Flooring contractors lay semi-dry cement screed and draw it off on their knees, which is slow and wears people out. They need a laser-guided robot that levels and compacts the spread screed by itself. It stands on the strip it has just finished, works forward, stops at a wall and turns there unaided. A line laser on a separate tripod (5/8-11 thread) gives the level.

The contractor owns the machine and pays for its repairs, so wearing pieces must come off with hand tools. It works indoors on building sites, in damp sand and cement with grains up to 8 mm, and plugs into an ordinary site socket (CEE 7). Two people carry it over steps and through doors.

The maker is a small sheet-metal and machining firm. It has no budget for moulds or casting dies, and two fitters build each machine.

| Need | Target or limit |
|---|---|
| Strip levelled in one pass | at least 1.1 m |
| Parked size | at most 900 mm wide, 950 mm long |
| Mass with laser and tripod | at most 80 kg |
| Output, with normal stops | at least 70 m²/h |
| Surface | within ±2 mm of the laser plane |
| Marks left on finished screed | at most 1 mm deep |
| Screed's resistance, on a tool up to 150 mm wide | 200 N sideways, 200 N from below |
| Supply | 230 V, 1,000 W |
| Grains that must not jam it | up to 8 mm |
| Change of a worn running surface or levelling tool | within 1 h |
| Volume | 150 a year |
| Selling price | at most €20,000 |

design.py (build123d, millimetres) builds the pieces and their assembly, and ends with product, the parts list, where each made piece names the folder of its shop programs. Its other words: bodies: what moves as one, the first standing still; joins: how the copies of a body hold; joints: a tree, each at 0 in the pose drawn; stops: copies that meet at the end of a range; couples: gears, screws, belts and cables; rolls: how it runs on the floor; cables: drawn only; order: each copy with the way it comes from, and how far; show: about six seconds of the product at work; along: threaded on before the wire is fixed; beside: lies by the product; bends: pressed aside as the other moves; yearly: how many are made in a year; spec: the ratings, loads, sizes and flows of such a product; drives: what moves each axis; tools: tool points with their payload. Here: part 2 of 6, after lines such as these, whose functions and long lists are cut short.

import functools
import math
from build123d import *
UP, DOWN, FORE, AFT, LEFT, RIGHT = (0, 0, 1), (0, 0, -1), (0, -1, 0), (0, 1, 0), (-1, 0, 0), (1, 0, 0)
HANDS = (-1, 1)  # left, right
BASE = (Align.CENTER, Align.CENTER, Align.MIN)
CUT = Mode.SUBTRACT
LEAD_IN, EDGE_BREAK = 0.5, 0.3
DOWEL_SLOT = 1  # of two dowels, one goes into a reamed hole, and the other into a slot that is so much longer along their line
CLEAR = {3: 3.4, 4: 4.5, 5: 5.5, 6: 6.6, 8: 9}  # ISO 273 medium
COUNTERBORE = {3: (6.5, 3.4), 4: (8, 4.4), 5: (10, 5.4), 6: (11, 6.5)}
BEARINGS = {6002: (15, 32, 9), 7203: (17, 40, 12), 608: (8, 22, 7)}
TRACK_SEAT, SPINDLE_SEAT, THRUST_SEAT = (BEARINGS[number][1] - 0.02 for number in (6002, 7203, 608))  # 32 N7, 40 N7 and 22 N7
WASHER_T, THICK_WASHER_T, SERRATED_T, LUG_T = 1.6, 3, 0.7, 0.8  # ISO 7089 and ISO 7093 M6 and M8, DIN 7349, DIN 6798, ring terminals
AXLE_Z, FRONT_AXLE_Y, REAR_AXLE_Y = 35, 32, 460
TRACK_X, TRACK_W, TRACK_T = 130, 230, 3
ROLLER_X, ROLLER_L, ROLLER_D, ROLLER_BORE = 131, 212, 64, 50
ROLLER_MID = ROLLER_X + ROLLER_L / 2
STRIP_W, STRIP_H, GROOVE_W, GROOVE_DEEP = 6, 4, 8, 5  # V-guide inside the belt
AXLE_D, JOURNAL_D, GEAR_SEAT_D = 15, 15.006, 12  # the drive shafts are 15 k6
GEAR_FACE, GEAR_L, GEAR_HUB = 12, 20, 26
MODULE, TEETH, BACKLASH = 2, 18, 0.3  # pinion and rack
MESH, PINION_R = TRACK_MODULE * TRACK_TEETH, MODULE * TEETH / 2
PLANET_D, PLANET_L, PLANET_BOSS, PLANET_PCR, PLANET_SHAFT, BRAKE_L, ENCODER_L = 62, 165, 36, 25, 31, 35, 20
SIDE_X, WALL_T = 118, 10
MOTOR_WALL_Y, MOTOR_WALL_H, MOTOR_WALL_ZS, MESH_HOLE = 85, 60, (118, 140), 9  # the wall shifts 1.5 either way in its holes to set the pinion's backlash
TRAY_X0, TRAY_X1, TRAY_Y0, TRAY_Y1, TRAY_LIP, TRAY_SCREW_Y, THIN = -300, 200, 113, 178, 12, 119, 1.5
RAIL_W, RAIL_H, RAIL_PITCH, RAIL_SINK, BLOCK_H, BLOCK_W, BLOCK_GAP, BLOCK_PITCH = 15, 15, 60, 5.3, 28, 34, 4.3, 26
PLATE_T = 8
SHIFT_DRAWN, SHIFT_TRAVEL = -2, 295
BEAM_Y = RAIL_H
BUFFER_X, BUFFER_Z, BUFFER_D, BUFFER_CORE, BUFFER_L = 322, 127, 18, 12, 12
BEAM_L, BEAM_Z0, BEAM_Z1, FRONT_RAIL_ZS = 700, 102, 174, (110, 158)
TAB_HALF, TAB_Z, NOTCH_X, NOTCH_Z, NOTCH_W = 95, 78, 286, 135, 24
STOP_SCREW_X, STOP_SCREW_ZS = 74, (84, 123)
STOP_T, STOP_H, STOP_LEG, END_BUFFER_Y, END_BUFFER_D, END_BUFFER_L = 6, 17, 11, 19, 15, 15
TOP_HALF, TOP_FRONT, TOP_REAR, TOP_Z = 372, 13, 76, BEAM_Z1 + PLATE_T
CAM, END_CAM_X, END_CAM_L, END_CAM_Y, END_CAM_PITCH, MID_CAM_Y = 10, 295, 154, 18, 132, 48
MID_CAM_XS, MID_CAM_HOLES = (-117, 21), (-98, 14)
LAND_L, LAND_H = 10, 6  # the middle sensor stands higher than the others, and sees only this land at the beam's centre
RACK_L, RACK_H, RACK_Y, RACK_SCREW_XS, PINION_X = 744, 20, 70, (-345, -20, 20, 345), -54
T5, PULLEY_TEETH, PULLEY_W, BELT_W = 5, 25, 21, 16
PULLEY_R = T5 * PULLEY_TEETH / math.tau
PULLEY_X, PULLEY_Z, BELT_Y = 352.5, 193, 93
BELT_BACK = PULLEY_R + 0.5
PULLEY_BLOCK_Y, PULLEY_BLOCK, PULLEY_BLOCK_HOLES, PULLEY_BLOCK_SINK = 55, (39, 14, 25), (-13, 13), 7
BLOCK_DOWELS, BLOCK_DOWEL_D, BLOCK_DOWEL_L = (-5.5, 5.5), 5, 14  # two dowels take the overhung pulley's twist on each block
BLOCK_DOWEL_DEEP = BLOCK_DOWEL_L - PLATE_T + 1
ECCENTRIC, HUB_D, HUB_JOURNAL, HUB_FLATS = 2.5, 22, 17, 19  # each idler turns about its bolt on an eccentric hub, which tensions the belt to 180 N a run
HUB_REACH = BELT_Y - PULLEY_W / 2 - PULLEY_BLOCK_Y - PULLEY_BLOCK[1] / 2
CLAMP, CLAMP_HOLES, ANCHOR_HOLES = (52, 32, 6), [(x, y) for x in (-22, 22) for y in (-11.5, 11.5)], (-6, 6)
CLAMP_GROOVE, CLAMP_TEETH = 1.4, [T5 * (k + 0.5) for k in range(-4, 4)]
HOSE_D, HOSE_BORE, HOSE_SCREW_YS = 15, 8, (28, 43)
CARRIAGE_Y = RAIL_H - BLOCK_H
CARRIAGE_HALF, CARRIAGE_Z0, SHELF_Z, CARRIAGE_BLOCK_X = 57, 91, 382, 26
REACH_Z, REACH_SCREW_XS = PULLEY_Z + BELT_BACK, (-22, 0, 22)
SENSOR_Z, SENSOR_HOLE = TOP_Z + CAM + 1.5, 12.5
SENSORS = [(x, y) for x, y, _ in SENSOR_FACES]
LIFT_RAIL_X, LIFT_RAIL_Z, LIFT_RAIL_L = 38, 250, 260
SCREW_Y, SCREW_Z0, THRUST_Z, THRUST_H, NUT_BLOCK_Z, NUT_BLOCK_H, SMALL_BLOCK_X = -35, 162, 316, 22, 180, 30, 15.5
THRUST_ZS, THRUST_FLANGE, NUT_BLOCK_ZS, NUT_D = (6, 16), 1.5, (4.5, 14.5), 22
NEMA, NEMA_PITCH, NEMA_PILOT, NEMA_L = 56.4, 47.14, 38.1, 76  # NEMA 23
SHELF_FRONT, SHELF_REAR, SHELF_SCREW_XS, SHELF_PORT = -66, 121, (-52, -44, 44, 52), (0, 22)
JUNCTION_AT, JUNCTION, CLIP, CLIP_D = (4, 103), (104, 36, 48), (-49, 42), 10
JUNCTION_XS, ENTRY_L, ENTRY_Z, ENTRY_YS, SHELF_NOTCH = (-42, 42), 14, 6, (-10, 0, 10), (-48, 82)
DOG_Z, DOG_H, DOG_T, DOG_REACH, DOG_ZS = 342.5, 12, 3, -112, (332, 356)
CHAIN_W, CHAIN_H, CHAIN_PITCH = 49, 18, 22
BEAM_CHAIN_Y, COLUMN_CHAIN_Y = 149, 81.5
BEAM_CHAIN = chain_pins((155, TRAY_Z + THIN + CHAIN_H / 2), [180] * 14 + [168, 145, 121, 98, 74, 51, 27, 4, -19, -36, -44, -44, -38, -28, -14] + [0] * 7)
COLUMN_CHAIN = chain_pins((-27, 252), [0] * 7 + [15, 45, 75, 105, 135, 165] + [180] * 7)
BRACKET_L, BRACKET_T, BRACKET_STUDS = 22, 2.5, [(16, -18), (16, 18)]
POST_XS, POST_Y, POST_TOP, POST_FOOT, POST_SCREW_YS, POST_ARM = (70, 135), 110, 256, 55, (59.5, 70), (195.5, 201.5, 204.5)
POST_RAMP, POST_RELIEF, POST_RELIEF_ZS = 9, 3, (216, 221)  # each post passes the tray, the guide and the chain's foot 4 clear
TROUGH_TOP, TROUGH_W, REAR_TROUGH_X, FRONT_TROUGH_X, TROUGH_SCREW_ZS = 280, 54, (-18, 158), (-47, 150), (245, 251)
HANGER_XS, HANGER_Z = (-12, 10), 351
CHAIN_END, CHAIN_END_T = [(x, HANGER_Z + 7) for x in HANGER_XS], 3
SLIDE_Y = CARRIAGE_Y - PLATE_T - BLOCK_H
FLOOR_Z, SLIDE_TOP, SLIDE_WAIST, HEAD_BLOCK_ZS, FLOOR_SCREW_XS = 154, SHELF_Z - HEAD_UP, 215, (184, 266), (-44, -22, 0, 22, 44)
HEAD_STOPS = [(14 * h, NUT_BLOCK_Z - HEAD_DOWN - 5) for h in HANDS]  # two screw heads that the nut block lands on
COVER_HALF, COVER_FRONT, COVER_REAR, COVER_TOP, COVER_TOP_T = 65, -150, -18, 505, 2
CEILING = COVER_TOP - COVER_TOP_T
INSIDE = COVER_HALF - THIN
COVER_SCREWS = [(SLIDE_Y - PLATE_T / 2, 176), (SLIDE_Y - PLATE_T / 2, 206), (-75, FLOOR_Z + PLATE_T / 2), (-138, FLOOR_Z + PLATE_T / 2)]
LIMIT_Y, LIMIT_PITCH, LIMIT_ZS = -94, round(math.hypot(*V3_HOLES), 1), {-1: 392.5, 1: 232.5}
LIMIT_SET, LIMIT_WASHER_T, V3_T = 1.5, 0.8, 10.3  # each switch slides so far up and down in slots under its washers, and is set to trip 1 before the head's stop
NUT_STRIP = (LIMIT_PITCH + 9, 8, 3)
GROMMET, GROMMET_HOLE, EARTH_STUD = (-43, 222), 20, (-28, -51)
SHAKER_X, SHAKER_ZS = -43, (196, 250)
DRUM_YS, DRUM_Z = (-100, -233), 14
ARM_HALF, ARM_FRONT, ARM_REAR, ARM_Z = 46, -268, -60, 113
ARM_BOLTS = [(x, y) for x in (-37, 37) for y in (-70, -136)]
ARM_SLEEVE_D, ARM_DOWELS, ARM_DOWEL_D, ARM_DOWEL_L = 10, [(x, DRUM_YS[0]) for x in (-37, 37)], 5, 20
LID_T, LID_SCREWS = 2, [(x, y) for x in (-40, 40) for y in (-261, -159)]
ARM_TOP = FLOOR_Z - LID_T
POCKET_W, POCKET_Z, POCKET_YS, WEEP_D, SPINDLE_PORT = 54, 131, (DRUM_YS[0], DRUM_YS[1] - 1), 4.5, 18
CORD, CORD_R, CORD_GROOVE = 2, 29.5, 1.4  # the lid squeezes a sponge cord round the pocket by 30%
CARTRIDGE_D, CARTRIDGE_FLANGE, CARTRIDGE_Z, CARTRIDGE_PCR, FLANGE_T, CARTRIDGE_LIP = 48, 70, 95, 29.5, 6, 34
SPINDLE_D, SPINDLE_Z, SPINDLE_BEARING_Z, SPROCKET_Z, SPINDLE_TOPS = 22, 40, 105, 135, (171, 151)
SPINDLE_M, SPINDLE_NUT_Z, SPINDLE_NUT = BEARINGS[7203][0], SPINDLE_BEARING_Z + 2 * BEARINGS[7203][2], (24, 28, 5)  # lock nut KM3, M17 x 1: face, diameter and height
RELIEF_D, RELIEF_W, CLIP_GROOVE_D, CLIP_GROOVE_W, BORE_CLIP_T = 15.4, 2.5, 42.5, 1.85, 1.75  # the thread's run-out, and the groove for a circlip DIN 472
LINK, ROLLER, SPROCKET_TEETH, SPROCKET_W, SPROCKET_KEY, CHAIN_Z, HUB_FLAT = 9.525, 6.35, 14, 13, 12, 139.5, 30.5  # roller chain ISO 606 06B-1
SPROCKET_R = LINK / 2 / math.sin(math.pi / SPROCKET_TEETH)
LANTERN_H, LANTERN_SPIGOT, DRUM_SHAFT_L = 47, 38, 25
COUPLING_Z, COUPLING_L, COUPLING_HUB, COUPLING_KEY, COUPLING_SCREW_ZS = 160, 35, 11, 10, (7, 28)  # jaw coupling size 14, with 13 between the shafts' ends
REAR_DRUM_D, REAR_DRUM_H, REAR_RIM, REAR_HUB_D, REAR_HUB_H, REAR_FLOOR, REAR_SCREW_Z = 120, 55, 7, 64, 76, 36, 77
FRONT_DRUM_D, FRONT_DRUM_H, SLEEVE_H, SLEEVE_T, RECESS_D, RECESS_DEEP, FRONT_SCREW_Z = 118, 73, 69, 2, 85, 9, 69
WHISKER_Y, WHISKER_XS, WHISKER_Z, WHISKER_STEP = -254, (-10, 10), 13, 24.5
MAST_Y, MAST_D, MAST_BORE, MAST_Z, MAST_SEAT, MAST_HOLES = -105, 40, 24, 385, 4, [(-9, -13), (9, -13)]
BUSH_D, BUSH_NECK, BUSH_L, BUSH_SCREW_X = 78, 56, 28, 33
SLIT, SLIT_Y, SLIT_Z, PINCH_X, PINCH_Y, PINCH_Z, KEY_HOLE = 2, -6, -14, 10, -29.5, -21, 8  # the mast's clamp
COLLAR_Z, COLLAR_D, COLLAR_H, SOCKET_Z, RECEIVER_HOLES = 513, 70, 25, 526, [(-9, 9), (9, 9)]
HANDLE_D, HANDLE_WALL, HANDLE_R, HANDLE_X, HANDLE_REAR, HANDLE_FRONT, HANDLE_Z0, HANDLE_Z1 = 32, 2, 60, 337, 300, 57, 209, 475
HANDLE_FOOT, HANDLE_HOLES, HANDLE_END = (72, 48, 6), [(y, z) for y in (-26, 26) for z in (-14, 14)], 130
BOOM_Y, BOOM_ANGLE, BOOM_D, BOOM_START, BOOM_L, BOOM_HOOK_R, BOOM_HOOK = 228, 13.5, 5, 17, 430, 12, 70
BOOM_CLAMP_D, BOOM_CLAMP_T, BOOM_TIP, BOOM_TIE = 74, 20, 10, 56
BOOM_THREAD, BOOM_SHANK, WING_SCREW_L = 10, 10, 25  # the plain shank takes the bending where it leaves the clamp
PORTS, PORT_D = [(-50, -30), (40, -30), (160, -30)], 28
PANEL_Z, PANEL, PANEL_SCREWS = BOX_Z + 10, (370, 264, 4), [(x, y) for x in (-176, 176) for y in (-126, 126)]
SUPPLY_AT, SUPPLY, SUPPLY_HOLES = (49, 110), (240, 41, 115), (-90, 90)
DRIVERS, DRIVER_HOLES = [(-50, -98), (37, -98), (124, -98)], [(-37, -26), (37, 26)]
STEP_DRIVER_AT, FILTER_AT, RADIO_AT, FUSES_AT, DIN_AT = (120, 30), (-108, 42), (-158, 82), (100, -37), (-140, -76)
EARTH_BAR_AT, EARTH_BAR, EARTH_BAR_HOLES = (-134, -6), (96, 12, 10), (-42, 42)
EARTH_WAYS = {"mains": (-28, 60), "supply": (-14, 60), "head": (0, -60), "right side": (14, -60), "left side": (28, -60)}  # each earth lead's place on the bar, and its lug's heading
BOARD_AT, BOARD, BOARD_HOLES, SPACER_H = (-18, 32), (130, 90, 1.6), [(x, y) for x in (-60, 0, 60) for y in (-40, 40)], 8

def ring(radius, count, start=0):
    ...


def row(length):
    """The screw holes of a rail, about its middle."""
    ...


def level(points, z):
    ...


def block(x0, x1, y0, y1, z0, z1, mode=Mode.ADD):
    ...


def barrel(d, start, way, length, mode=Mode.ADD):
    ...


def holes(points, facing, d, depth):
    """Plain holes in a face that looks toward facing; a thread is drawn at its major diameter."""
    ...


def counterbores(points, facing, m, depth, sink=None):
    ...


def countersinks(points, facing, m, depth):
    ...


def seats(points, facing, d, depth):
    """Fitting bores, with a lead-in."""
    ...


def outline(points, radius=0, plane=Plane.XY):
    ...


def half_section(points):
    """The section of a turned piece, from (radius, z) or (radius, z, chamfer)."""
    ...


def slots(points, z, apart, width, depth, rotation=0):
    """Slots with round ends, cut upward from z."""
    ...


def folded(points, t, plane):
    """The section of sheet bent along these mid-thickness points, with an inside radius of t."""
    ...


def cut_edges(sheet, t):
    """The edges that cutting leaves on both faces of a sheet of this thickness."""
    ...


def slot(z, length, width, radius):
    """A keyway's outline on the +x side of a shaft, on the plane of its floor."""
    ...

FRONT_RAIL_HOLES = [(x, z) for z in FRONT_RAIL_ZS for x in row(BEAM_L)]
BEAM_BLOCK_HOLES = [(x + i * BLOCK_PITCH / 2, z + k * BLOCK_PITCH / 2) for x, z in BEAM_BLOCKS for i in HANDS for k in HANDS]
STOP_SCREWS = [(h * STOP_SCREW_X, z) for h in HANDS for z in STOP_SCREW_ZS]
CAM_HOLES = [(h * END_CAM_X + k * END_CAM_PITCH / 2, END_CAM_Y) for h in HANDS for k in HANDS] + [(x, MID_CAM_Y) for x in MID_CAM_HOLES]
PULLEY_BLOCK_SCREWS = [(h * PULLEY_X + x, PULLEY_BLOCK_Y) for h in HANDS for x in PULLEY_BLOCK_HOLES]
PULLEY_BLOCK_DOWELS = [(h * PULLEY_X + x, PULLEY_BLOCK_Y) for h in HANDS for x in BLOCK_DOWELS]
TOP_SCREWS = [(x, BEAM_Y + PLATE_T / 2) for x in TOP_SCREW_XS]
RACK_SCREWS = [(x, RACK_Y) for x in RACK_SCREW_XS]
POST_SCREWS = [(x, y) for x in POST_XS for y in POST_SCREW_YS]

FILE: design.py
def make_beam_plate():
    half = BEAM_L / 2
    with BuildPart() as plate:
        with BuildSketch() as sketch:
            Polygon((-half, BEAM_Z0), (-TAB_HALF, BEAM_Z0), (-TAB_HALF, TAB_Z), (TAB_HALF, TAB_Z), (TAB_HALF, BEAM_Z0), (half, BEAM_Z0), (half, BEAM_Z1), (-half, BEAM_Z1), align=None)
            fillet(sketch.vertices().filter_by(lambda v: abs(v.X) < half - 1), 3)
            with Locations((half, NOTCH_Z)):
                SlotOverall(2 * (half - NOTCH_X), NOTCH_W, mode=CUT)
        extrude(amount=PLATE_T)
        holes(level(FRONT_RAIL_HOLES, PLATE_T), UP, 4, PLATE_T)
        counterbores(level(BEAM_BLOCK_HOLES + STOP_SCREWS, PLATE_T), UP, 4, PLATE_T)
        holes([(x, BEAM_Z1, BEAM_Y + PLATE_T - y) for x, y in TOP_SCREWS], AFT, 4, 11)
    return plate.part


def make_stop_bar():  # lies on the beam plate's back, astride the lower blocks
    inner, outer, under, top, foot = STOP_SCREW_X - STOP_LEG / 2, STOP_SCREW_X + STOP_LEG / 2, BUFFER_Z - STOP_H / 2, BUFFER_Z + STOP_H / 2, STOP_SCREW_ZS[0] - STOP_LEG / 2
    right = [(inner, under), (inner, foot), (outer, foot), (outer, top)]
    with BuildPart() as bar:
        extrude(outline(right + [(-x, y) for x, y in reversed(right)], 1.5), STOP_T)
        holes(level(STOP_SCREWS, STOP_T), UP, 4, STOP_T)
    return bar.part


def make_stop_stem():  # welded to the stop bar; it carries the two end buffers, which meet the round buffers if the beam overruns
    with BuildPart() as stem:
        block(STOP_T, END_BUFFER_Y + STOP_T, -STOP_H / 2, STOP_H / 2, -STOP_T / 2, STOP_T / 2)
        fillet(stem.edges().filter_by(Axis.Z).group_by(Axis.X)[-1], 4)
        holes([(END_BUFFER_Y, 0, STOP_T / 2)], UP, CLEAR[4], STOP_T)
    return stem.part


def make_top_plate():
    with BuildPart() as plate:
        block(-TOP_HALF, TOP_HALF, TOP_FRONT, TOP_REAR, 0, PLATE_T)
        countersinks(level(TOP_SCREWS + RACK_SCREWS, PLATE_T), UP, 4, PLATE_T)
        countersinks(level(POST_SCREWS, 0), DOWN, 4, PLATE_T)
        holes(level(CAM_HOLES, PLATE_T), UP, 3, PLATE_T)
        holes(level(PULLEY_BLOCK_SCREWS, PLATE_T), UP, 5, PLATE_T)
        holes(level(PULLEY_BLOCK_DOWELS, PLATE_T), UP, BLOCK_DOWEL_D, PLATE_T)  # reamed
        for hand in HANDS:
            holes([(hand * TOP_HALF, y, PLATE_T / 2) for y in HOSE_SCREW_YS], (hand, 0, 0), 3, 9)
    return plate.part


def make_end_cam():
    with BuildPart() as bar:
        Box(END_CAM_L, CAM, CAM, align=BASE)
        countersinks([(k * END_CAM_PITCH / 2, 0, CAM) for k in HANDS], UP, 3, CAM)
    return bar.part


def make_middle_cam():
    (left, right), half, top = MID_CAM_XS, LAND_L / 2, CAM + LAND_H
    with BuildPart() as bar:
        extrude(outline([(left, 0), (right, 0), (right, CAM), (half, CAM), (half, top), (-half, top), (-half, CAM), (left, CAM)], 1, Plane.XZ), CAM / 2, both=True)
        countersinks([(x, 0, CAM) for x in MID_CAM_HOLES], UP, 3, CAM)
    return bar.part


# The teeth run out through the rack's left end, and on the right a pinion's diameter past the end of the travel, so that the buffers have their whole stroke
RACK_GAPS = [x for x in (PINION_X - SHIFT_DRAWN + k * math.pi * MODULE for k in range(-60, 60)) if -RACK_L / 2 - MODULE < x < PINION_X + SHIFT_TRAVEL + END_BUFFER_L + 2 * PINION_R]


def make_rack():
    slope, half = math.tan(math.radians(20)), (math.pi * MODULE + BACKLASH) / 4
    mouth, floor = half + MODULE * slope, half - 1.25 * MODULE * slope
    gap = outline([(-mouth, 0), (mouth, 0), (floor, 2.25 * MODULE), (-floor, 2.25 * MODULE)])
    with BuildPart() as rack:
        with BuildSketch(Plane.XZ):
            Rectangle(RACK_L, RACK_H, align=(Align.CENTER, Align.MIN))
            with Locations(*[(x, 0) for x in RACK_GAPS]):
                add(gap, mode=CUT)
        extrude(amount=GEAR_FACE / 2, both=True)
        holes([(x, 0, RACK_H) for x in RACK_SCREW_XS], UP, 4, 11)
    return rack.part


def make_pulley_block():
    length, width, height = PULLEY_BLOCK
    with BuildPart() as part:
        Box(length, width, height, align=BASE)
        counterbores([(x, 0, height) for x in PULLEY_BLOCK_HOLES], UP, 5, height, PULLEY_BLOCK_SINK)
        holes([(BLOCK_DOWELS[0], 0, 0)], DOWN, BLOCK_DOWEL_D, BLOCK_DOWEL_DEEP)  # reamed
        slots([(BLOCK_DOWELS[1], 0)], 0, DOWEL_SLOT, BLOCK_DOWEL_D, BLOCK_DOWEL_DEEP)
        holes([(0, width / 2, PULLEY_Z + ECCENTRIC - TOP_Z)], AFT, 8, width)
    return part.part


def make_belt_anchor():
    with BuildPart() as anchor:
        Box(CLAMP[0], CLAMP[1], PLATE_T, align=BASE)
        holes(level(CLAMP_HOLES, PLATE_T), UP, 4, PLATE_T)
        countersinks([(x, MOTOR_WALL_Y + WALL_T / 2 - BELT_Y, PLATE_T) for x in ANCHOR_HOLES], UP, 4, PLATE_T)
    return anchor.part


def belt_clamp(hole):
    length, width, height = CLAMP
    with BuildPart() as clamp:
        Box(length, width, height, align=BASE)
        for x in CLAMP_TEETH:  # grooves for the T5 teeth
            block(x - 1.5, x + 1.5, -width / 2, width / 2, 0, CLAMP_GROOVE, CUT)
        holes(level(CLAMP_HOLES, height), UP, hole, height)
    return clamp.part


def make_lower_clamp():
    return belt_clamp(CLEAR[4])


def make_upper_clamp():
    return belt_clamp(4)


def make_chain_post():  # reaches back between the belt's two runs, and carries the troughs
    under, step, over = POST_ARM
    rear = POST_Y + WALL_T
    relief = [(rear - POST_RELIEF, step), (rear - POST_RELIEF, POST_RELIEF_ZS[0]), (rear, POST_RELIEF_ZS[1])]
    with BuildPart() as post:
        extrude(outline([(POST_FOOT, TOP_Z), (TOP_REAR, TOP_Z), (TOP_REAR, under), (TRAY_Y0 - POST_RAMP, under), (TRAY_Y0, step), *relief, (rear, POST_TOP), (POST_Y, POST_TOP), (POST_Y, over),
                         (POST_FOOT, over)], 2), WALL_T / 2, both=True)
        holes([(y, TOP_Z, 0) for y in POST_SCREW_YS], FORE, 4, 10)
        holes([(rear, z, 0) for z in TROUGH_SCREW_ZS], RIGHT, 3, WALL_T)
    return post.part


# The brackets that hold the two chains to the beam, each pointing away from its chain
BRACKETS = [Pos(BEAM_CHAIN[-1][0] - SHIFT_DRAWN, BEAM_CHAIN_Y, BEAM_CHAIN[-1][1]), Pos(COLUMN_CHAIN[0][0] - SHIFT_DRAWN, COLUMN_CHAIN_Y, COLUMN_CHAIN[0][1]) * Rot(0, 0, 180)]
TROUGH_FLOORS = [at.position.Z - CHAIN_H / 2 for at in BRACKETS]


def trough(k, xs, wall, way):
    """A floor for a chain, on a wall that is screwed to the posts; the leads cross over between the two troughs' walls."""
    y, z = wall + way * THIN / 2, TROUGH_FLOORS[k] - THIN / 2
    with BuildPart() as part:
        extrude(folded([(wall + way * TROUGH_W, z), (y, z), (y, TROUGH_TOP)], THIN, Plane.YZ.offset(xs[0])), xs[1] - xs[0], dir=RIGHT)
        holes([(x, wall, TROUGH_SCREW_ZS[k]) for x in POST_XS], (0, -way, 0), CLEAR[3], THIN)
        holes([(BRACKETS[k] * Pos(x, y, -CHAIN_H / 2)).position for x, y in BRACKET_STUDS], UP, 3, THIN)  # for clinch studs
    return part.part


def make_rear_trough():  # the beam chain's upper run lies here, past the tray's end too
    return trough(0, REAR_TROUGH_X, POST_Y + WALL_T, 1)


def make_front_trough():
    return trough(1, FRONT_TROUGH_X, POST_Y, -1)


# ---- Carriage

CARRIAGE_BLOCKS = [(h * CARRIAGE_BLOCK_X, z) for z in FRONT_RAIL_ZS for h in HANDS]
CARRIAGE_BLOCK_HOLES = [(x, z + k * BLOCK_PITCH / 2) for x, z in CARRIAGE_BLOCKS for k in HANDS]
LIFT_RAIL_HOLES = [(h * LIFT_RAIL_X, LIFT_RAIL_Z + z) for h in HANDS for z in row(LIFT_RAIL_L)]
REACH_SCREWS = [(x, REACH_Z + PLATE_T / 2) for x in REACH_SCREW_XS]
THRUST_SCREWS = [(h * SMALL_BLOCK_X, THRUST_Z + z) for h in HANDS for z in THRUST_ZS]
SHELF_SCREWS = [(x, CARRIAGE_Y - PLATE_T / 2) for x in SHELF_SCREW_XS]
JUNCTION_SCREWS = [(JUNCTION_AT[0] + x, JUNCTION_AT[1]) for x in JUNCTION_XS]
NEMA_HOLES = [(i * NEMA_PITCH / 2, k * NEMA_PITCH / 2) for i in HANDS for k in HANDS]


def make_carriage_plate():
    with BuildPart() as plate:
        block(-CARRIAGE_HALF, CARRIAGE_HALF, CARRIAGE_Z0, SHELF_Z, 0, PLATE_T)
        fillet(plate.edges().filter_by(Axis.Z).group_by(Axis.Y)[0], 4)
        counterbores(level(CARRIAGE_BLOCK_HOLES + REACH_SCREWS, PLATE_T), UP, 4, PLATE_T)
        holes(level(LIFT_RAIL_HOLES, PLATE_T), UP, 4, PLATE_T)
        holes(level(THRUST_SCREWS, PLATE_T), UP, CLEAR[4], PLATE_T)
        holes(level(HEAD_STOPS, PLATE_T), UP, 6, PLATE_T)
        holes([(x, SHELF_Z, PLATE_T / 2) for x in SHELF_SCREW_XS], AFT, 4, 11)
        for hand in HANDS:
            holes([(hand * CARRIAGE_HALF, z, PLATE_T / 2) for z in DOG_ZS], (hand, 0, 0), 4, 10)
    return plate.part


def make_belt_arm():
    half, rear = CLAMP[0] / 2 + 2, BELT_Y + CLAMP[1] / 2
    with BuildPart() as arm:
        extrude(outline([(-73, CARRIAGE_Y), (73, CARRIAGE_Y), (73, 34), (half, 34), (half, rear), (-half, rear), (-half, 34), (-73, 34)], 4), PLATE_T)
        holes(level(SENSORS, PLATE_T), UP, SENSOR_HOLE, PLATE_T)
        holes([(x, BELT_Y + y, PLATE_T) for x, y in CLAMP_HOLES], UP, CLEAR[4], PLATE_T)
        holes([(x, CARRIAGE_Y, PLATE_T / 2) for x in REACH_SCREW_XS], FORE, 4, 12)
    return arm.part


def make_shelf():
    with BuildPart() as shelf:
        half, (x, y) = CARRIAGE_HALF, SHELF_NOTCH  # the chain's leads come up through the notch
        extrude(outline([(-half, SHELF_FRONT), (half, SHELF_FRONT), (half, SHELF_REAR), (x, SHELF_REAR), (x, y), (-half, y)], 3), PLATE_T)
        seats([(0, SCREW_Y, PLATE_T)], UP, NEMA_PILOT + 0.1, PLATE_T)
        holes([(x, SCREW_Y + y, PLATE_T) for x, y in NEMA_HOLES], UP, 4, PLATE_T)
        holes(level(SHELF_SCREWS + JUNCTION_SCREWS, PLATE_T), UP, CLEAR[4], PLATE_T)
        holes(level([SHELF_PORT], PLATE_T), UP, 25, PLATE_T)
        holes(level([CLIP], PLATE_T), UP, 6, PLATE_T)
        holes([(x, SHELF_REAR, PLATE_T / 2) for x in HANGER_XS], AFT, 4, 10)
    return shelf.part


def make_chain_hanger():
    x0, x1 = HANGER_XS[0] - 8, HANGER_XS[1] + 8
    with BuildPart() as hanger:
        extrude(outline([(x0, HANGER_Z), (x1, HANGER_Z), (x1, SHELF_Z + 12), (x0, SHELF_Z + 12)], 3), DOG_T)
        holes([(x, SHELF_Z + PLATE_T / 2, DOG_T) for x in HANGER_XS] + level(CHAIN_END, DOG_T), UP, CLEAR[4], DOG_T)
    return hanger.part


def make_limit_dog():
    y0, y1, z0, z1 = CARRIAGE_Y + 3, CARRIAGE_Y - PLATE_T - 3, DOG_ZS[0] - 7, DOG_ZS[1] + 7
    with BuildPart() as dog:
        extrude(outline([(DOG_REACH, DOG_Z - DOG_H / 2), (y1, DOG_Z - DOG_H / 2), (y1, z0), (y0, z0), (y0, z1), (y1, z1), (y1, DOG_Z + DOG_H / 2), (DOG_REACH, DOG_Z + DOG_H / 2)], 2), DOG_T)
        holes([(CARRIAGE_Y - PLATE_T / 2, z, DOG_T) for z in DOG_ZS], UP, CLEAR[4], DOG_T)
    return dog.part


def make_thrust_block():
    seat, low, top = THRUST_SEAT, THRUST_FLANGE, THRUST_H - THRUST_FLANGE
    with BuildPart() as part:
        block(-20, 20, -13, 14, low, top)
        seats([(0, 0, top)], UP, seat, top)  # 22 N7 for two F608
        seats([(0, 0, low)], DOWN, seat, 1)
        holes([(h * SMALL_BLOCK_X, 14, z) for h in HANDS for z in THRUST_ZS], AFT, 4, 12)
    return part.part


# ---- Head

HEAD_BLOCKS = [(h * LIFT_RAIL_X, z) for h in HANDS for z in HEAD_BLOCK_ZS]
HEAD_BLOCK_HOLES = [(x + k * BLOCK_PITCH / 2, z) for x, z in HEAD_BLOCKS for k in HANDS]
NUT_BLOCK_SCREWS = [(h * SMALL_BLOCK_X, NUT_BLOCK_Z + z) for h in HANDS for z in NUT_BLOCK_ZS]
FLOOR_SCREWS = [(x, SLIDE_Y - PLATE_T / 2) for x in FLOOR_SCREW_XS]
DRUM_MOTOR_HOLES = ring(PLANET_PCR, 4, 45)
CARTRIDGE_HOLES = ring(CARTRIDGE_PCR, 4, 45)
LIMIT_HOLES = {h: [(LIMIT_Y + k * LIMIT_PITCH / 2, LIMIT_ZS[h]) for k in HANDS] for h in HANDS}


def make_nut_block():
    with BuildPart() as part:
        block(-20, 20, -14, 13, 0, NUT_BLOCK_H)
        seats([(0, 0, NUT_BLOCK_H)], UP, NUT_D, NUT_BLOCK_H)
        holes([(h * SMALL_BLOCK_X, 0, NUT_BLOCK_H) for h in HANDS], UP, 4, 11)
        holes([(h * SMALL_BLOCK_X, -14, z) for h in HANDS for z in NUT_BLOCK_ZS], FORE, 4, 12)
    return part.part


def make_slide_plate():
    z0, waist = FLOOR_Z + PLATE_T, CARRIAGE_HALF - 0.5
    with BuildPart() as plate:
        extrude(outline([(-INSIDE, z0), (INSIDE, z0), (INSIDE, SLIDE_WAIST), (waist, SLIDE_WAIST), (waist, SLIDE_TOP), (-waist, SLIDE_TOP), (-waist, SLIDE_WAIST), (-INSIDE, SLIDE_WAIST)], 2), PLATE_T)
        counterbores(level(HEAD_BLOCK_HOLES + NUT_BLOCK_SCREWS, PLATE_T), UP, 4, PLATE_T)
        holes([(SHAKER_X, z, PLATE_T) for z in SHAKER_ZS], UP, 4, PLATE_T)
        holes([(x, z0, PLATE_T / 2) for x in FLOOR_SCREW_XS], FORE, 5, 13)
        for hand in HANDS:
            holes([(hand * INSIDE, z, PLATE_T / 2) for _, z in COVER_SCREWS[:2]], (hand, 0, 0), 4, 8)
    return plate.part


def make_floor_plate():
    with BuildPart() as plate:
        extrude(outline([(-INSIDE, COVER_FRONT + THIN + 0.5), (INSIDE, COVER_FRONT + THIN + 0.5), (INSIDE, SLIDE_Y + 3), (-INSIDE, SLIDE_Y + 3)], 3), PLATE_T)
        seats([(0, DRUM_YS[0], PLATE_T)], UP, LANTERN_SPIGOT, PLATE_T)
        counterbores([(x, DRUM_YS[0] + y, 0) for x, y in DRUM_MOTOR_HOLES] + level(FLOOR_SCREWS, 0), DOWN, 5, PLATE_T)
        holes(level(ARM_BOLTS, 0), DOWN, 6, PLATE_T)
        holes(level(ARM_DOWELS, 0), DOWN, ARM_DOWEL_D, PLATE_T)
        for hand in HANDS:
            holes([(hand * INSIDE, y, PLATE_T / 2) for y, _ in COVER_SCREWS[2:]], (hand, 0, 0), 4, 8)
    return plate.part


def make_lantern():
    r, bore, spigot = PLANET_D / 2, PLANET_BOSS / 2, LANTERN_SPIGOT / 2 - 0.02
    with BuildPart() as lantern:
        revolve(half_section([(16.5, -3), (spigot, -3, LEAD_IN), (spigot, 0), (r, 0), (r, LANTERN_H), (bore, LANTERN_H, LEAD_IN), (bore, LANTERN_H - 5), (16.5, LANTERN_H - 5)]), Axis.Z)
        holes(level(DRUM_MOTOR_HOLES, LANTERN_H), UP, CLEAR[5], LANTERN_H)
        holes([(r, 0, COUPLING_Z + z - FLOOR_Z - PLATE_T) for z in COUPLING_SCREW_ZS], RIGHT, CLEAR[6], r)  # a key reaches the coupling here
    return lantern.part


def pocket_outline(width, z):
    with BuildSketch(Plane.XY.offset(z)) as sketch:
        with Locations((0, sum(POCKET_YS) / 2)):
            SlotCenterToCenter(POCKET_YS[0] - POCKET_YS[1], width, rotation=90)
    return sketch.sketch


def cord_outline():
    return pocket_outline(2 * CORD_R + CORD, ARM_TOP - CORD_GROOVE) - pocket_outline(2 * CORD_R - CORD, ARM_TOP - CORD_GROOVE)


def make_arm():
    with BuildPart() as arm:
        block(-ARM_HALF, ARM_HALF, ARM_FRONT, ARM_REAR, ARM_Z, ARM_TOP)
        extrude(pocket_outline(POCKET_W, POCKET_Z), ARM_TOP - POCKET_Z, mode=CUT)  # room for the greased chain
        extrude(cord_outline(), CORD_GROOVE, mode=CUT)
        holes([(0, sum(DRUM_YS) / 2, ARM_Z)], DOWN, WEEP_D, POCKET_Z - ARM_Z)  # drains the pocket between the drums
        seats([(0, y, ARM_Z) for y in DRUM_YS], DOWN, CARTRIDGE_D, POCKET_Z - ARM_Z)
        holes([(x, centre + y, ARM_Z) for centre in DRUM_YS for x, y in CARTRIDGE_HOLES], DOWN, 4, 14)
        holes(level(ARM_BOLTS, ARM_Z), DOWN, ARM_SLEEVE_D - 0.1, ARM_TOP - ARM_Z)  # pressed-in steel sleeves take the bolts' preload
        holes(level(ARM_DOWELS, ARM_TOP), UP, ARM_DOWEL_D, ARM_DOWEL_L - PLATE_T - LID_T + 1)  # dowels line the spindle up with the motor, and take the side load
        holes(level(LID_SCREWS, ARM_TOP), UP, 3, 11)
    return arm.part


def make_arm_lid():  # it runs on under the cover, where the arm's bolts clamp it; the floor plate and the whisker switch are bedded on it with sealant
    with BuildPart() as lid:
        extrude(outline([(-ARM_HALF, ARM_FRONT), (ARM_HALF, ARM_FRONT), (ARM_HALF, ARM_REAR), (-ARM_HALF, ARM_REAR)], 1), LID_T)
        holes(level(LID_SCREWS, LID_T), UP, CLEAR[3], LID_T)
        holes([(x, WHISKER_Y, LID_T) for x in WHISKER_XS], UP, CLEAR[4], LID_T)
        holes(level(ARM_BOLTS, LID_T), UP, CLEAR[6], LID_T)
        holes(level(ARM_DOWELS, LID_T), UP, CLEAR[ARM_DOWEL_D], LID_T)
        holes([(0, DRUM_YS[0], LID_T)], UP, SPINDLE_PORT, LID_T)
    return lid.part


def make_cartridge():  # holds two angular contact bearings back to back; their lines of contact meet the axis 36 apart
    r, bore, flange, lip, groove = CARTRIDGE_D / 2 - 0.02, SPINDLE_SEAT / 2, CARTRIDGE_FLANGE / 2, CARTRIDGE_LIP / 2, CLIP_GROOVE_D / 2
    low, clip, shoulder, top = (z - ARM_Z for z in (CARTRIDGE_Z, SPINDLE_BEARING_Z, SPINDLE_NUT_Z, POCKET_Z))
    with BuildPart() as cartridge:
        revolve(half_section([(bore, low, 1), (r, low), (r, -FLANGE_T), (flange, -FLANGE_T), (flange, 0), (r, 0), (r, top, LEAD_IN), (lip, top), (lip, shoulder), (bore, shoulder),
                              (bore, clip), (groove, clip), (groove, clip - CLIP_GROOVE_W), (bore, clip - CLIP_GROOVE_W)]), Axis.Z)  # 40 N7 for two 7203
        countersinks(level(CARTRIDGE_HOLES, -FLANGE_T), DOWN, 4, FLANGE_T)
    return cartridge.part


def spindle(top, cross_z, cross_m, coupled=False):
    r, j, thread, g, c = SPINDLE_D / 2 - 0.02, SPINDLE_M / 2 + 0.006, SPINDLE_M / 2 - 0.015, GEAR_SEAT_D / 2 - 0.01, LEAD_IN
    relief = [(j, SPINDLE_NUT_Z - RELIEF_W), (RELIEF_D / 2, SPINDLE_NUT_Z - RELIEF_W), (RELIEF_D / 2, SPINDLE_NUT_Z), (thread, SPINDLE_NUT_Z)]
    z = SPROCKET_Z + SPROCKET_W
    groove = [(g, z), (5.75, z), (5.75, z + 1.1), (g, z + 1.1)]  # DIN 471
    with BuildPart() as part:
        revolve(half_section([(0, SPINDLE_Z), (r, SPINDLE_Z, 1), (r, SPINDLE_BEARING_Z, c), (j, SPINDLE_BEARING_Z), *relief, (thread, SPROCKET_Z, 0.7), (g, SPROCKET_Z), *groove,
                              (g, top, c), (0, top)]), Axis.Z)  # 17 k6, and M17 x 1 for the nut that preloads the bearings
        extrude(slot(SPROCKET_Z + SPROCKET_W / 2, SPROCKET_KEY, 4, 3.5), 5, mode=CUT)
        if coupled:
            extrude(slot(top - COUPLING_HUB / 2, COUPLING_KEY, 4, 3.5), 5, mode=CUT)
        holes([(r, 0, cross_z)], RIGHT, cross_m, 2 * r)
    return part.part


def make_rear_spindle():
    return spindle(SPINDLE_TOPS[0], REAR_SCREW_Z, 8, coupled=True)


def make_front_spindle():
    return spindle(SPINDLE_TOPS[1], FRONT_SCREW_Z, 6)


def make_rear_drum():
    r, hub, bore, floor = REAR_DRUM_D / 2, REAR_HUB_D / 2, SPINDLE_D / 2, SPINDLE_Z - DRUM_Z
    with BuildPart() as drum:
        revolve(half_section([(0, 0), (r, 0, 1.5), (r, REAR_DRUM_H, 1), (hub, REAR_DRUM_H), (hub, REAR_HUB_H, 1), (bore, REAR_HUB_H, LEAD_IN), (bore, floor), (0, floor)]), Axis.Z)
        revolve(half_section([(hub, REAR_FLOOR), (r - REAR_RIM, REAR_FLOOR), (r - REAR_RIM, REAR_DRUM_H), (hub, REAR_DRUM_H)]), Axis.Z, mode=CUT)
        block(HUB_FLAT, hub, -12, 12, REAR_DRUM_H - 1, REAR_HUB_H, CUT)  # seat for the washer
        holes([(hub, 0, REAR_SCREW_Z - DRUM_Z)], RIGHT, CLEAR[8], hub)
    return drum.part


def make_front_drum():
    r, bore, floor, well = FRONT_DRUM_D / 2, SPINDLE_D / 2, SPINDLE_Z - DRUM_Z, FRONT_DRUM_H - RECESS_DEEP
    core = r - SLEEVE_T - 0.05
    with BuildPart() as drum:
        revolve(half_section([(0, 0), (core, 0, 1), (core, SLEEVE_H), (r, SLEEVE_H), (r, FRONT_DRUM_H, 1), (RECESS_D / 2, FRONT_DRUM_H, 1), (RECESS_D / 2, well), (bore, well, LEAD_IN), (bore, floor),
                              (0, floor)]), Axis.Z)
        holes([(r, 0, FRONT_SCREW_Z - DRUM_Z)], RIGHT, CLEAR[6], r)
    return drum.part


def make_drum_sleeve():
    r = FRONT_DRUM_D / 2
    with BuildPart() as sleeve:
        Cylinder(r, SLEEVE_H, align=BASE)
        Hole(r - SLEEVE_T)
        holes([(r, 0, FRONT_SCREW_Z - DRUM_Z)], RIGHT, CLEAR[6], 5)
    return sleeve.part


def make_cover(brushed=True):
    t = THIN
    x, y = COVER_HALF - t / 2, COVER_FRONT + t / 2
    with BuildPart() as cover:
        extrude(folded([(-x, COVER_REAR), (-x, y), (x, y), (x, COVER_REAR)], t, Plane.XY.offset(FLOOR_Z)), CEILING - FLOOR_Z, dir=UP)
        if brushed:
            chamfer([edge for edge in cut_edges(cover, t) if edge.center().Z < CEILING - t], EDGE_BREAK)  # the top edge stays square for the weld
        for hand in HANDS:
            holes([(hand * COVER_HALF, y, z) for y, z in COVER_SCREWS], (hand, 0, 0), CLEAR[4], t)
            with BuildSketch(Plane.YZ.offset(hand * x)):
                with Locations(*LIMIT_HOLES[hand]):
                    SlotCenterToCenter(2 * LIMIT_SET, CLEAR[3], rotation=90)
            extrude(amount=t, both=True, mode=CUT)
        holes([(GROMMET[0], COVER_FRONT, GROMMET[1])], FORE, GROMMET_HOLE, t)
        holes([(COVER_HALF, MAST_Y + PINCH_Y, CEILING + PINCH_Z)], RIGHT, KEY_HOLE, t)  # a key reaches the mast's clamp here
    return cover.part


def make_nut_strip():  # lies behind a limit switch and takes its two screws, so that the switch is set from outside
    length, width, t = NUT_STRIP
    with BuildPart() as strip:
        with BuildSketch():
            RectangleRounded(length, width, 2)
        extrude(amount=t)
        holes([(k * LIMIT_PITCH / 2, 0, t) for k in HANDS], UP, 3, t)
    return strip.part

def make_cover_top():  # TIG-welded to the cover's three walls; it stands in by 0.5, which leaves a corner for the seam
    half, nose = COVER_HALF - 0.5, COVER_FRONT + 0.5
    with BuildPart() as top:
        extrude(outline([(-half, nose), (half, nose), (half, COVER_REAR), (-half, COVER_REAR)], 2.5), COVER_TOP_T)
        holes([(0, MAST_Y, 0)], DOWN, BUSH_NECK + 0.4, COVER_TOP_T)
        holes(level([(h * BUSH_SCREW_X, MAST_Y) for h in HANDS] + [EARTH_STUD], 0), DOWN, CLEAR[4], COVER_TOP_T)
    return top.part


def make_mast_bush():  # its lower half is slit, and a screw draws it shut on the mast
    top, r, bore = COLLAR_Z - CEILING, BUSH_D / 2, MAST_D / 2
    with BuildPart() as bush:
        revolve(half_section([(bore, -BUSH_L), (r, -BUSH_L), (r, 0), (BUSH_NECK / 2, 0), (BUSH_NECK / 2, top, LEAD_IN), (bore, top, LEAD_IN)]), Axis.Z)
        holes([(h * BUSH_SCREW_X, 0, 0) for h in HANDS], UP, 4, 12)
        block(-r, r, -r, SLIT_Y, SLIT_Z, SLIT_Z + SLIT, CUT)
        block(-SLIT / 2, SLIT / 2, -r, 0, -BUSH_L, SLIT_Z, CUT)
        for d, start, length in ((COUNTERBORE[5][0], r, r - PINCH_X), (CLEAR[5], PINCH_X, PINCH_X), (5, 0, r)):
            holes([(start, PINCH_Y, PINCH_Z)], RIGHT, d, length)
    return bush.part


def make_mast():
    length = COLLAR_Z + MAST_SEAT - MAST_Z
    with BuildPart() as mast:
        revolve(half_section([(MAST_BORE / 2, 0), (MAST_D / 2 - 0.02, 0, 1), (MAST_D / 2 - 0.02, length, LEAD_IN), (MAST_BORE / 2, length)]), Axis.Z)
        holes(level(MAST_HOLES, length), UP, 4, 13)
    return mast.part


def make_collar():
    r, z = COLLAR_D / 2, SOCKET_Z - COLLAR_Z
    with BuildPart() as collar:
        revolve(half_section([(MAST_D / 2, 0, LEAD_IN), (r, 0, 1), (r, COLLAR_H, 1), (0, COLLAR_H), (0, z + 7), (5, z + 7), (5, MAST_SEAT), (MAST_D / 2, MAST_SEAT)]), Axis.Z)
        countersinks(level(MAST_HOLES, COLLAR_H), UP, 4, COLLAR_H - MAST_SEAT)
        counterbores(level(RECEIVER_HOLES, MAST_SEAT), DOWN, 3, COLLAR_H - MAST_SEAT)
        holes([(r, 0, z)], RIGHT, 12, r - 2)  # M12 x 1 for the socket
    return collar.part


# ---- Handle, cable boom and the control box's inside

HANDLE_HALF = [(HANDLE_END, HANDLE_REAR, HANDLE_Z0), (HANDLE_X, HANDLE_REAR, HANDLE_Z0), (HANDLE_X, HANDLE_REAR, HANDLE_Z1), (HANDLE_X, HANDLE_FRONT, HANDLE_Z1)]
HANDLE_PATH = HANDLE_HALF + [(-x, y, z) for x, y, z in reversed(HANDLE_HALF)]


def make_handle():
    with BuildPart() as handle:
        with BuildLine():
            FilletPolyline(*HANDLE_PATH, radius=HANDLE_R)
        with BuildSketch(Plane(HANDLE_PATH[0], z_dir=RIGHT)):
            Circle(HANDLE_D / 2)
            Circle(HANDLE_D / 2 - HANDLE_WALL, mode=CUT)
        sweep()
    return handle.part


def make_handle_foot():
    length, height, t = HANDLE_FOOT
    with BuildPart() as foot:
        with BuildSketch():
            RectangleRounded(length, height, 5)
        extrude(amount=t)
        Hole((HANDLE_D + 0.2) / 2)
        holes(level(HANDLE_HOLES, t), UP, CLEAR[6], t)
    return foot.part


def make_boom_clamp():
    with BuildPart() as clamp:
        with BuildSketch() as sketch:
            Circle(BOOM_CLAMP_D / 2)
            with Locations((-BOOM_CLAMP_D / 2, 0)):
                SlotCenterToCenter(BOOM_CLAMP_D, HANDLE_D + 0.2, mode=CUT)
            fillet(sketch.vertices().group_by(Axis.X)[0], 1.5)
        extrude(amount=BOOM_CLAMP_T / 2, both=True)
        holes([(BOOM_CLAMP_D / 2, 0, 0)], RIGHT, BOOM_D, BOOM_CLAMP_D / 2)
        holes([(BOOM_CLAMP_D / 2, 0, 0)], RIGHT, BOOM_D + 0.1, BOOM_SHANK)
        holes([(0, -BOOM_CLAMP_D / 2, 0)], FORE, 6, BOOM_CLAMP_D / 2)
    return clamp.part


def make_boom():
    with BuildPart() as boom:
        with BuildLine():
            stem = Line((BOOM_START, 0), (BOOM_START + BOOM_L, 0))
            hook = JernArc(stem @ 1, RIGHT, BOOM_HOOK_R, BOOM_HOOK)
            Line(hook @ 1, hook @ 1 + (hook % 1) * BOOM_TIP)
        with BuildSketch(Plane.YZ.offset(BOOM_START)):
            Circle(BOOM_D / 2)
        sweep()
    return boom.part


def shifted(at, points):
    return [(at[0] + x, at[1] + y) for x, y in points]


PANEL_M3 = [p for at in DRIVERS for p in shifted(at, DRIVER_HOLES)] + shifted(RADIO_AT, [(-20, 0), (20, 0)])
BOARD_POSTS = shifted(BOARD_AT, BOARD_HOLES)
PANEL_M4 = shifted(STEP_DRIVER_AT, [(-55, 0), (55, 0)]) + shifted(FILTER_AT, [(0, -32), (0, 32)]) + shifted(FUSES_AT, [(-34, 0), (34, 0)]) + shifted(DIN_AT, [(-38, 0), (38, 0)])
EARTH_BAR_SCREWS = shifted(EARTH_BAR_AT, [(x, 0) for x in EARTH_BAR_HOLES])


def make_panel():
    width, depth, t = PANEL
    with BuildPart() as panel:
        with BuildSketch():
            RectangleRounded(width, depth, 6)
        extrude(amount=t)
        holes(level(PANEL_SCREWS + shifted(SUPPLY_AT, [(x, 0) for x in SUPPLY_HOLES]), t), UP, CLEAR[4], t)
        holes(level(PORTS, t), UP, PORT_D, t)
        holes(level(PANEL_M3 + BOARD_POSTS, t), UP, 3, t)
        holes(level(PANEL_M4, t), UP, 4, t)
        holes(level(EARTH_BAR_SCREWS, t), UP, CLEAR[5], t)
    return panel.part


def make_controller_board():
    with BuildPart() as board:
        Box(*BOARD, align=BASE)
        holes(level(BOARD_HOLES, BOARD[2]), UP, 3.2, BOARD[2])
    return board.part


# ---- Standard parts


def hexagon(across_flats, z, height, mode=Mode.ADD):
    with BuildSketch(Plane.XY.offset(z)) as sketch:
        RegularPolygon(across_flats / 2, 6, major_radius=False)
    extrude(sketch.sketch, height, mode=mode)


KEY_SIZES = {3: 2.5, 4: 3, 5: 4, 6: 5, 8: 6}


@functools.cache
def cap_screw(m, length):  # ISO 4762
    r = {3: 5.5, 4: 7, 5: 8.5, 6: 10, 8: 13}[m] / 2
    with BuildPart() as screw:
        revolve(half_section([(0, -length), (m / 2, -length, 0.12 * m), (m / 2, 0), (r, 0), (r, m, 0.1 * m), (0, m)]), Axis.Z)
        hexagon(KEY_SIZES[m], 0.45 * m, m, CUT)
    return screw.part


@functools.cache
def flat_screw(m, length):  # ISO 10642
    with BuildPart() as screw:
        revolve(half_section([(0, -length), (m / 2, -length, 0.1 * m), (m / 2, -0.62 * m), (1.12 * m, 0), (0, 0)]), Axis.Z)
        hexagon(0.63 * m, -0.44 * m, m, CUT)
    return screw.part


@functools.cache
def button_screw(m, length):  # ISO 7380
    r, high = {3: 5.7, 4: 7.6, 5: 9.5, 6: 10.5, 8: 14}[m] / 2, 0.55 * m
    with BuildPart() as screw:
        revolve(half_section([(0, -length), (m / 2, -length, 0.1 * m), (m / 2, 0), (r, 0), (r, 0.15 * high), (0.8 * r, 0.65 * high), (0.45 * r, high), (0, high)]), Axis.Z)
        hexagon(0.63 * m, 0.3 * high, m, CUT)
    return screw.part


@functools.cache
def pan_screw(m, length):  # ISO 7045
    r, high = {3: (2.8, 2.4), 4: (4, 3.1)}[m]
    with BuildPart() as screw:
        revolve(half_section([(0, -length), (m / 2, -length, 0.12 * m), (m / 2, 0), (r, 0), (r, 0.45 * high), (0.6 * r, high), (0, high)]), Axis.Z)
        block(-m / 2, m / 2, -0.4, 0.4, 0.4 * high, high, CUT)
        block(-0.4, 0.4, -m / 2, m / 2, 0.4 * high, high, CUT)
    return screw.part


@functools.cache
def set_screw(m, length):  # ISO 4026
    with BuildPart() as screw:
        revolve(half_section([(0, -length), (m / 2, -length, 0.12 * m), (m / 2, 0), (0, 0)]), Axis.Z)
        hexagon(m / 2, -0.6 * m, m, CUT)
    return screw.part


def hex_bolt(m, length):  # ISO 4017
    with BuildPart() as bolt:
        barrel(m, (0, 0, 0), DOWN, length)
        hexagon(2 * m - 2, 0, m / 2 + 1)
    return bolt.part


def wing_screw():  # DIN 316 M6
    with BuildPart() as screw:
        revolve(half_section([(0, -WING_SCREW_L), (3, -WING_SCREW_L, 0.6), (3, 0), (6.5, 0), (5.5, 8), (0, 8)]), Axis.Z)
        for hand in HANDS:
            extrude(outline([(hand * 2, 1), (hand * 7, 1), (hand * 17.5, 10), (hand * 15, 17), (hand * 8, 17), (hand * 2, 7)], 2, Plane.XZ), 1.6, both=True)
    return screw.part


@functools.cache
def pin(d, length):  # ISO 2338
    with BuildPart() as part:
        revolve(half_section([(0, 0), (d / 2, 0, d / 10), (d / 2, length, d / 10), (0, length)]), Axis.Z)
    return part.part


def clinch_stud():  # M3 x 8
    with BuildPart() as stud:
        revolve(half_section([(0, 0), (1.5, 0), (1.5, 8, 0.36), (0, 8)]), Axis.Z)
    return stud.part


@functools.cache
def ring_terminal(m):
    with BuildPart() as lug:
        Cylinder(0.95 * m, LUG_T, align=BASE)
        block(0, 9, -2.2, 2.2, 0, LUG_T)
        barrel(5, (7, 0, 2.5), RIGHT, 12)
        Hole((m + 0.3) / 2)
    return lug.part


EARTH_BAR_THREADS = [(x, 0, 0) for x in (*EARTH_BAR_HOLES, *[x for x, _ in EARTH_WAYS.values()])]


def earth_bar():
    with BuildPart() as bar:
        Box(*EARTH_BAR, align=BASE)
        holes(EARTH_BAR_THREADS, DOWN, 5, EARTH_BAR[2])
    return bar.part


@functools.cache
def nut(m, across_flats, high, collar=0):
    with BuildPart() as part:
        hexagon(across_flats, 0, high)
        if collar:
            barrel(0.92 * across_flats, (0, 0, high), UP, collar)
        Hole(m / 2)
    return part.part


@functools.cache
def sleeve(bore, d, length, slit=0):
    """A washer, spacer, shim or pin; with a slit, a circlip."""
    with BuildPart() as part:
        Cylinder(d / 2, length, align=BASE)
        if bore:
            Hole(bore / 2)
        if slit:
            block(0, d, -slit / 2, slit / 2, 0, length, CUT)
    return part.part


def inner_ring(number):
    bore, d, width = BEARINGS[number]
    return sleeve(bore, bore + 0.32 * (d - bore), width)


def outer_ring(number):
    bore, d, width = BEARINGS[number]
    return sleeve(bore + 0.32 * (d - bore) + 0.15, d, width)


def spindle_nut():  # DIN 981
    face, d, high = SPINDLE_NUT
    with BuildPart() as part:
        revolve(half_section([(SPINDLE_M / 2, 0), (face / 2, 0), (d / 2, 1), (d / 2, high), (SPINDLE_M / 2, high)]), Axis.Z)
        with PolarLocations(d / 2, 4):
            Box(4, 4, high, align=BASE, mode=CUT)
    return part.part


def lid_cord():
    with BuildPart() as cord:
        extrude(cord_outline(), CORD)
    return cord.part


def flanged_ring():  # F608
    bore, d, width = BEARINGS[608]
    inside = (bore + 0.32 * (d - bore) + 0.15) / 2
    with BuildPart() as part:
        revolve(half_section([(inside, 0), (12.5, 0), (12.5, THRUST_FLANGE), (d / 2, THRUST_FLANGE), (d / 2, width), (inside, width)]), Axis.Z)
    return part.part


@functools.cache
def parallel_key(width, length, floor):  # DIN 6885 A, as it lies in its shaft
    with BuildPart() as key:
        extrude(slot(0, length - 0.2, width, floor), width)
    return key.part


def rail_section(play):
    w, n, h = RAIL_W / 2 + play, 5.5 + play, RAIL_H
    half = [(w, -play), (w, 0.45 * h), (n, 0.58 * h), (n, 0.68 * h), (w, 0.8 * h), (w, h - 1.5 + play), (w - 1.5, h + play)]
    return outline(half + [(-y, z) for y, z in reversed(half)], plane=Plane.YZ)


@functools.cache
def profile_rail(length):
    with BuildPart() as rail:
        extrude(rail_section(0), length / 2, both=True)
        with Locations(*[(x, 0, RAIL_H) for x in row(length)]):
            CounterBoreHole(CLEAR[4] / 2, 3.75, RAIL_SINK)
    return rail.part


def block_holes(xs):
    return [(x, k * BLOCK_PITCH / 2, BLOCK_H) for x in xs for k in HANDS]


@functools.cache
def rail_block(length, xs):
    with BuildPart() as part:
        block(11 - length / 2, length / 2 - 11, -BLOCK_W / 2, BLOCK_W / 2, BLOCK_GAP, BLOCK_H)
        block(-length / 2, length / 2, 0.5 - BLOCK_W / 2, BLOCK_W / 2 - 0.5, BLOCK_GAP, BLOCK_H - 1)  # end caps with wipers
        extrude(rail_section(0.08), length, both=True, mode=CUT)
        holes(block_holes(xs), UP, 4, 5.5)
    return part.part


@functools.cache
def pulley(bore):  # T5, 25 teeth
    r = PULLEY_R - 0.5
    tooth = [(r - 1.9, -0.9), (r, -1.6), (r, 1.6), (r - 1.9, 0.9)]
    with BuildSketch() as groove:
        Polygon(*[(x + 0.2 * (x == r), y) for x, y in tooth], align=None)
    with BuildPart() as part:
        with BuildSketch(Plane.XY.offset(1.5)):
            Circle(r)
            with PolarLocations(0, PULLEY_TEETH):
                add(groove.sketch, mode=CUT)
        extrude(amount=PULLEY_W - 3)
        for z in (0, PULLEY_W - 1.5):
            barrel(44, (0, 0, z), UP, 1.5)
        Hole(bore / 2)
    return part.part


@functools.cache
def sprocket():
    with BuildPart() as part:
        with BuildSketch(Plane.XY.offset(CHAIN_Z - SPROCKET_Z)):
            Circle(SPROCKET_R + 1.3)
            with PolarLocations(SPROCKET_R, SPROCKET_TEETH):
                Circle(ROLLER / 2 + 0.05, mode=CUT)
            with PolarLocations(SPROCKET_R + 2.2, SPROCKET_TEETH):
                Circle(4, mode=CUT)
        extrude(amount=2.65, both=True)
        Cylinder(13, SPROCKET_W, align=BASE)
        Hole(GEAR_SEAT_D / 2)
        block(0, 7.8, -2, 2, 0, SPROCKET_W, CUT)  # keyway DIN 6885, 4 wide
    return part.part


def roller_chain(span):  # its 42 links are drawn as one piece
    straight, bend = round(span / LINK), SPROCKET_TEETH // 2
    half = [Vector(span * (k / straight - 0.5), -SPROCKET_R) for k in range(straight)] + [Vector(span / 2 + x, y) for x, y in ring(SPROCKET_R, SPROCKET_TEETH, -90)[:bend]]
    pins = half + [-p for p in half]
    with BuildPart() as chain:
        with BuildSketch():
            for a, b in zip(pins, pins[1:] + pins[:1]):
                with Locations((a + b) / 2):
                    SlotCenterToCenter(LINK - 0.1, 8.2, rotation=math.degrees(math.atan2(b.Y - a.Y, b.X - a.X)))
        extrude(amount=5.3, both=True)
        Box(2 * span, span, 5.72, mode=CUT)
        with Locations(*pins):
            Cylinder(ROLLER / 2, 5.72)
            Cylinder(1.6, 13.5)
    return chain.part


def idler_hub():
    r, journal, end = HUB_D / 2, HUB_JOURNAL / 2, PULLEY_W + 0.5
    with BuildPart() as hub:
        revolve(half_section([(0, -0.1), (journal, -0.1), (journal, PULLEY_W + 0.1), (r, PULLEY_W + 0.1), (r, end), (0, end)]), Axis.Z)
        barrel(HUB_D, (ECCENTRIC, 0, -0.1), DOWN, HUB_REACH - 0.1)
        for hand in HANDS:  # flats for the spanner that turns it
            block(-HUB_D, HUB_D, hand * HUB_FLATS / 2, hand * HUB_D, -11, -3, CUT)
        holes([(ECCENTRIC, 0, end)], UP, 8.2, end + HUB_REACH)
    return hub.part


def timing_belt(span, phase=0):  # T5; the teeth that lie in the pulleys are left off
    land, half, inside, outside = PULLEY_R - 0.5, span / 2, [], []
    xs = [x for x in (phase + T5 * k for k in range(-80, 81)) if abs(x) < half - 10]
    teeth = [p for x in xs for p in ((x - 1.3, land), (x - 0.9, land - 1.2), (x + 0.9, land - 1.2), (x + 1.3, land))]
    for way in HANDS:
        for edges, r, between in ((inside, land, teeth), (outside, BELT_BACK, [])):
            run = [(way * x, way * y, -BELT_W / 2) for x, y in [(-half, r), *between, (half, r), (half + r, 0), (half, -r)]]
            edges += [Edge.make_line(a, b) for a, b in zip(run[:-3], run[1:-2])] + [Edge.make_three_point_arc(*run[-3:])]
    with BuildPart() as belt:
        extrude(Face(Wire(outside), [Wire(inside)]), BELT_W, dir=UP)
    return belt.part


def track_belt():
    span = REAR_AXLE_Y - FRONT_AXLE_Y
    with BuildPart() as belt:
        for z, width, outer, inner in ((0, TRACK_W, ROLLER_D + 2 * TRACK_T, ROLLER_D), (ROLLER_MID - TRACK_X - STRIP_W / 2, STRIP_W, ROLLER_D + 1, ROLLER_D - 2 * STRIP_H)):
            with BuildSketch(Plane.XY.offset(z)):
                with Locations((span / 2, 0)):
                    SlotCenterToCenter(span, outer)
                    SlotCenterToCenter(span, inner, mode=CUT)
            extrude(amount=width)
    return belt.part
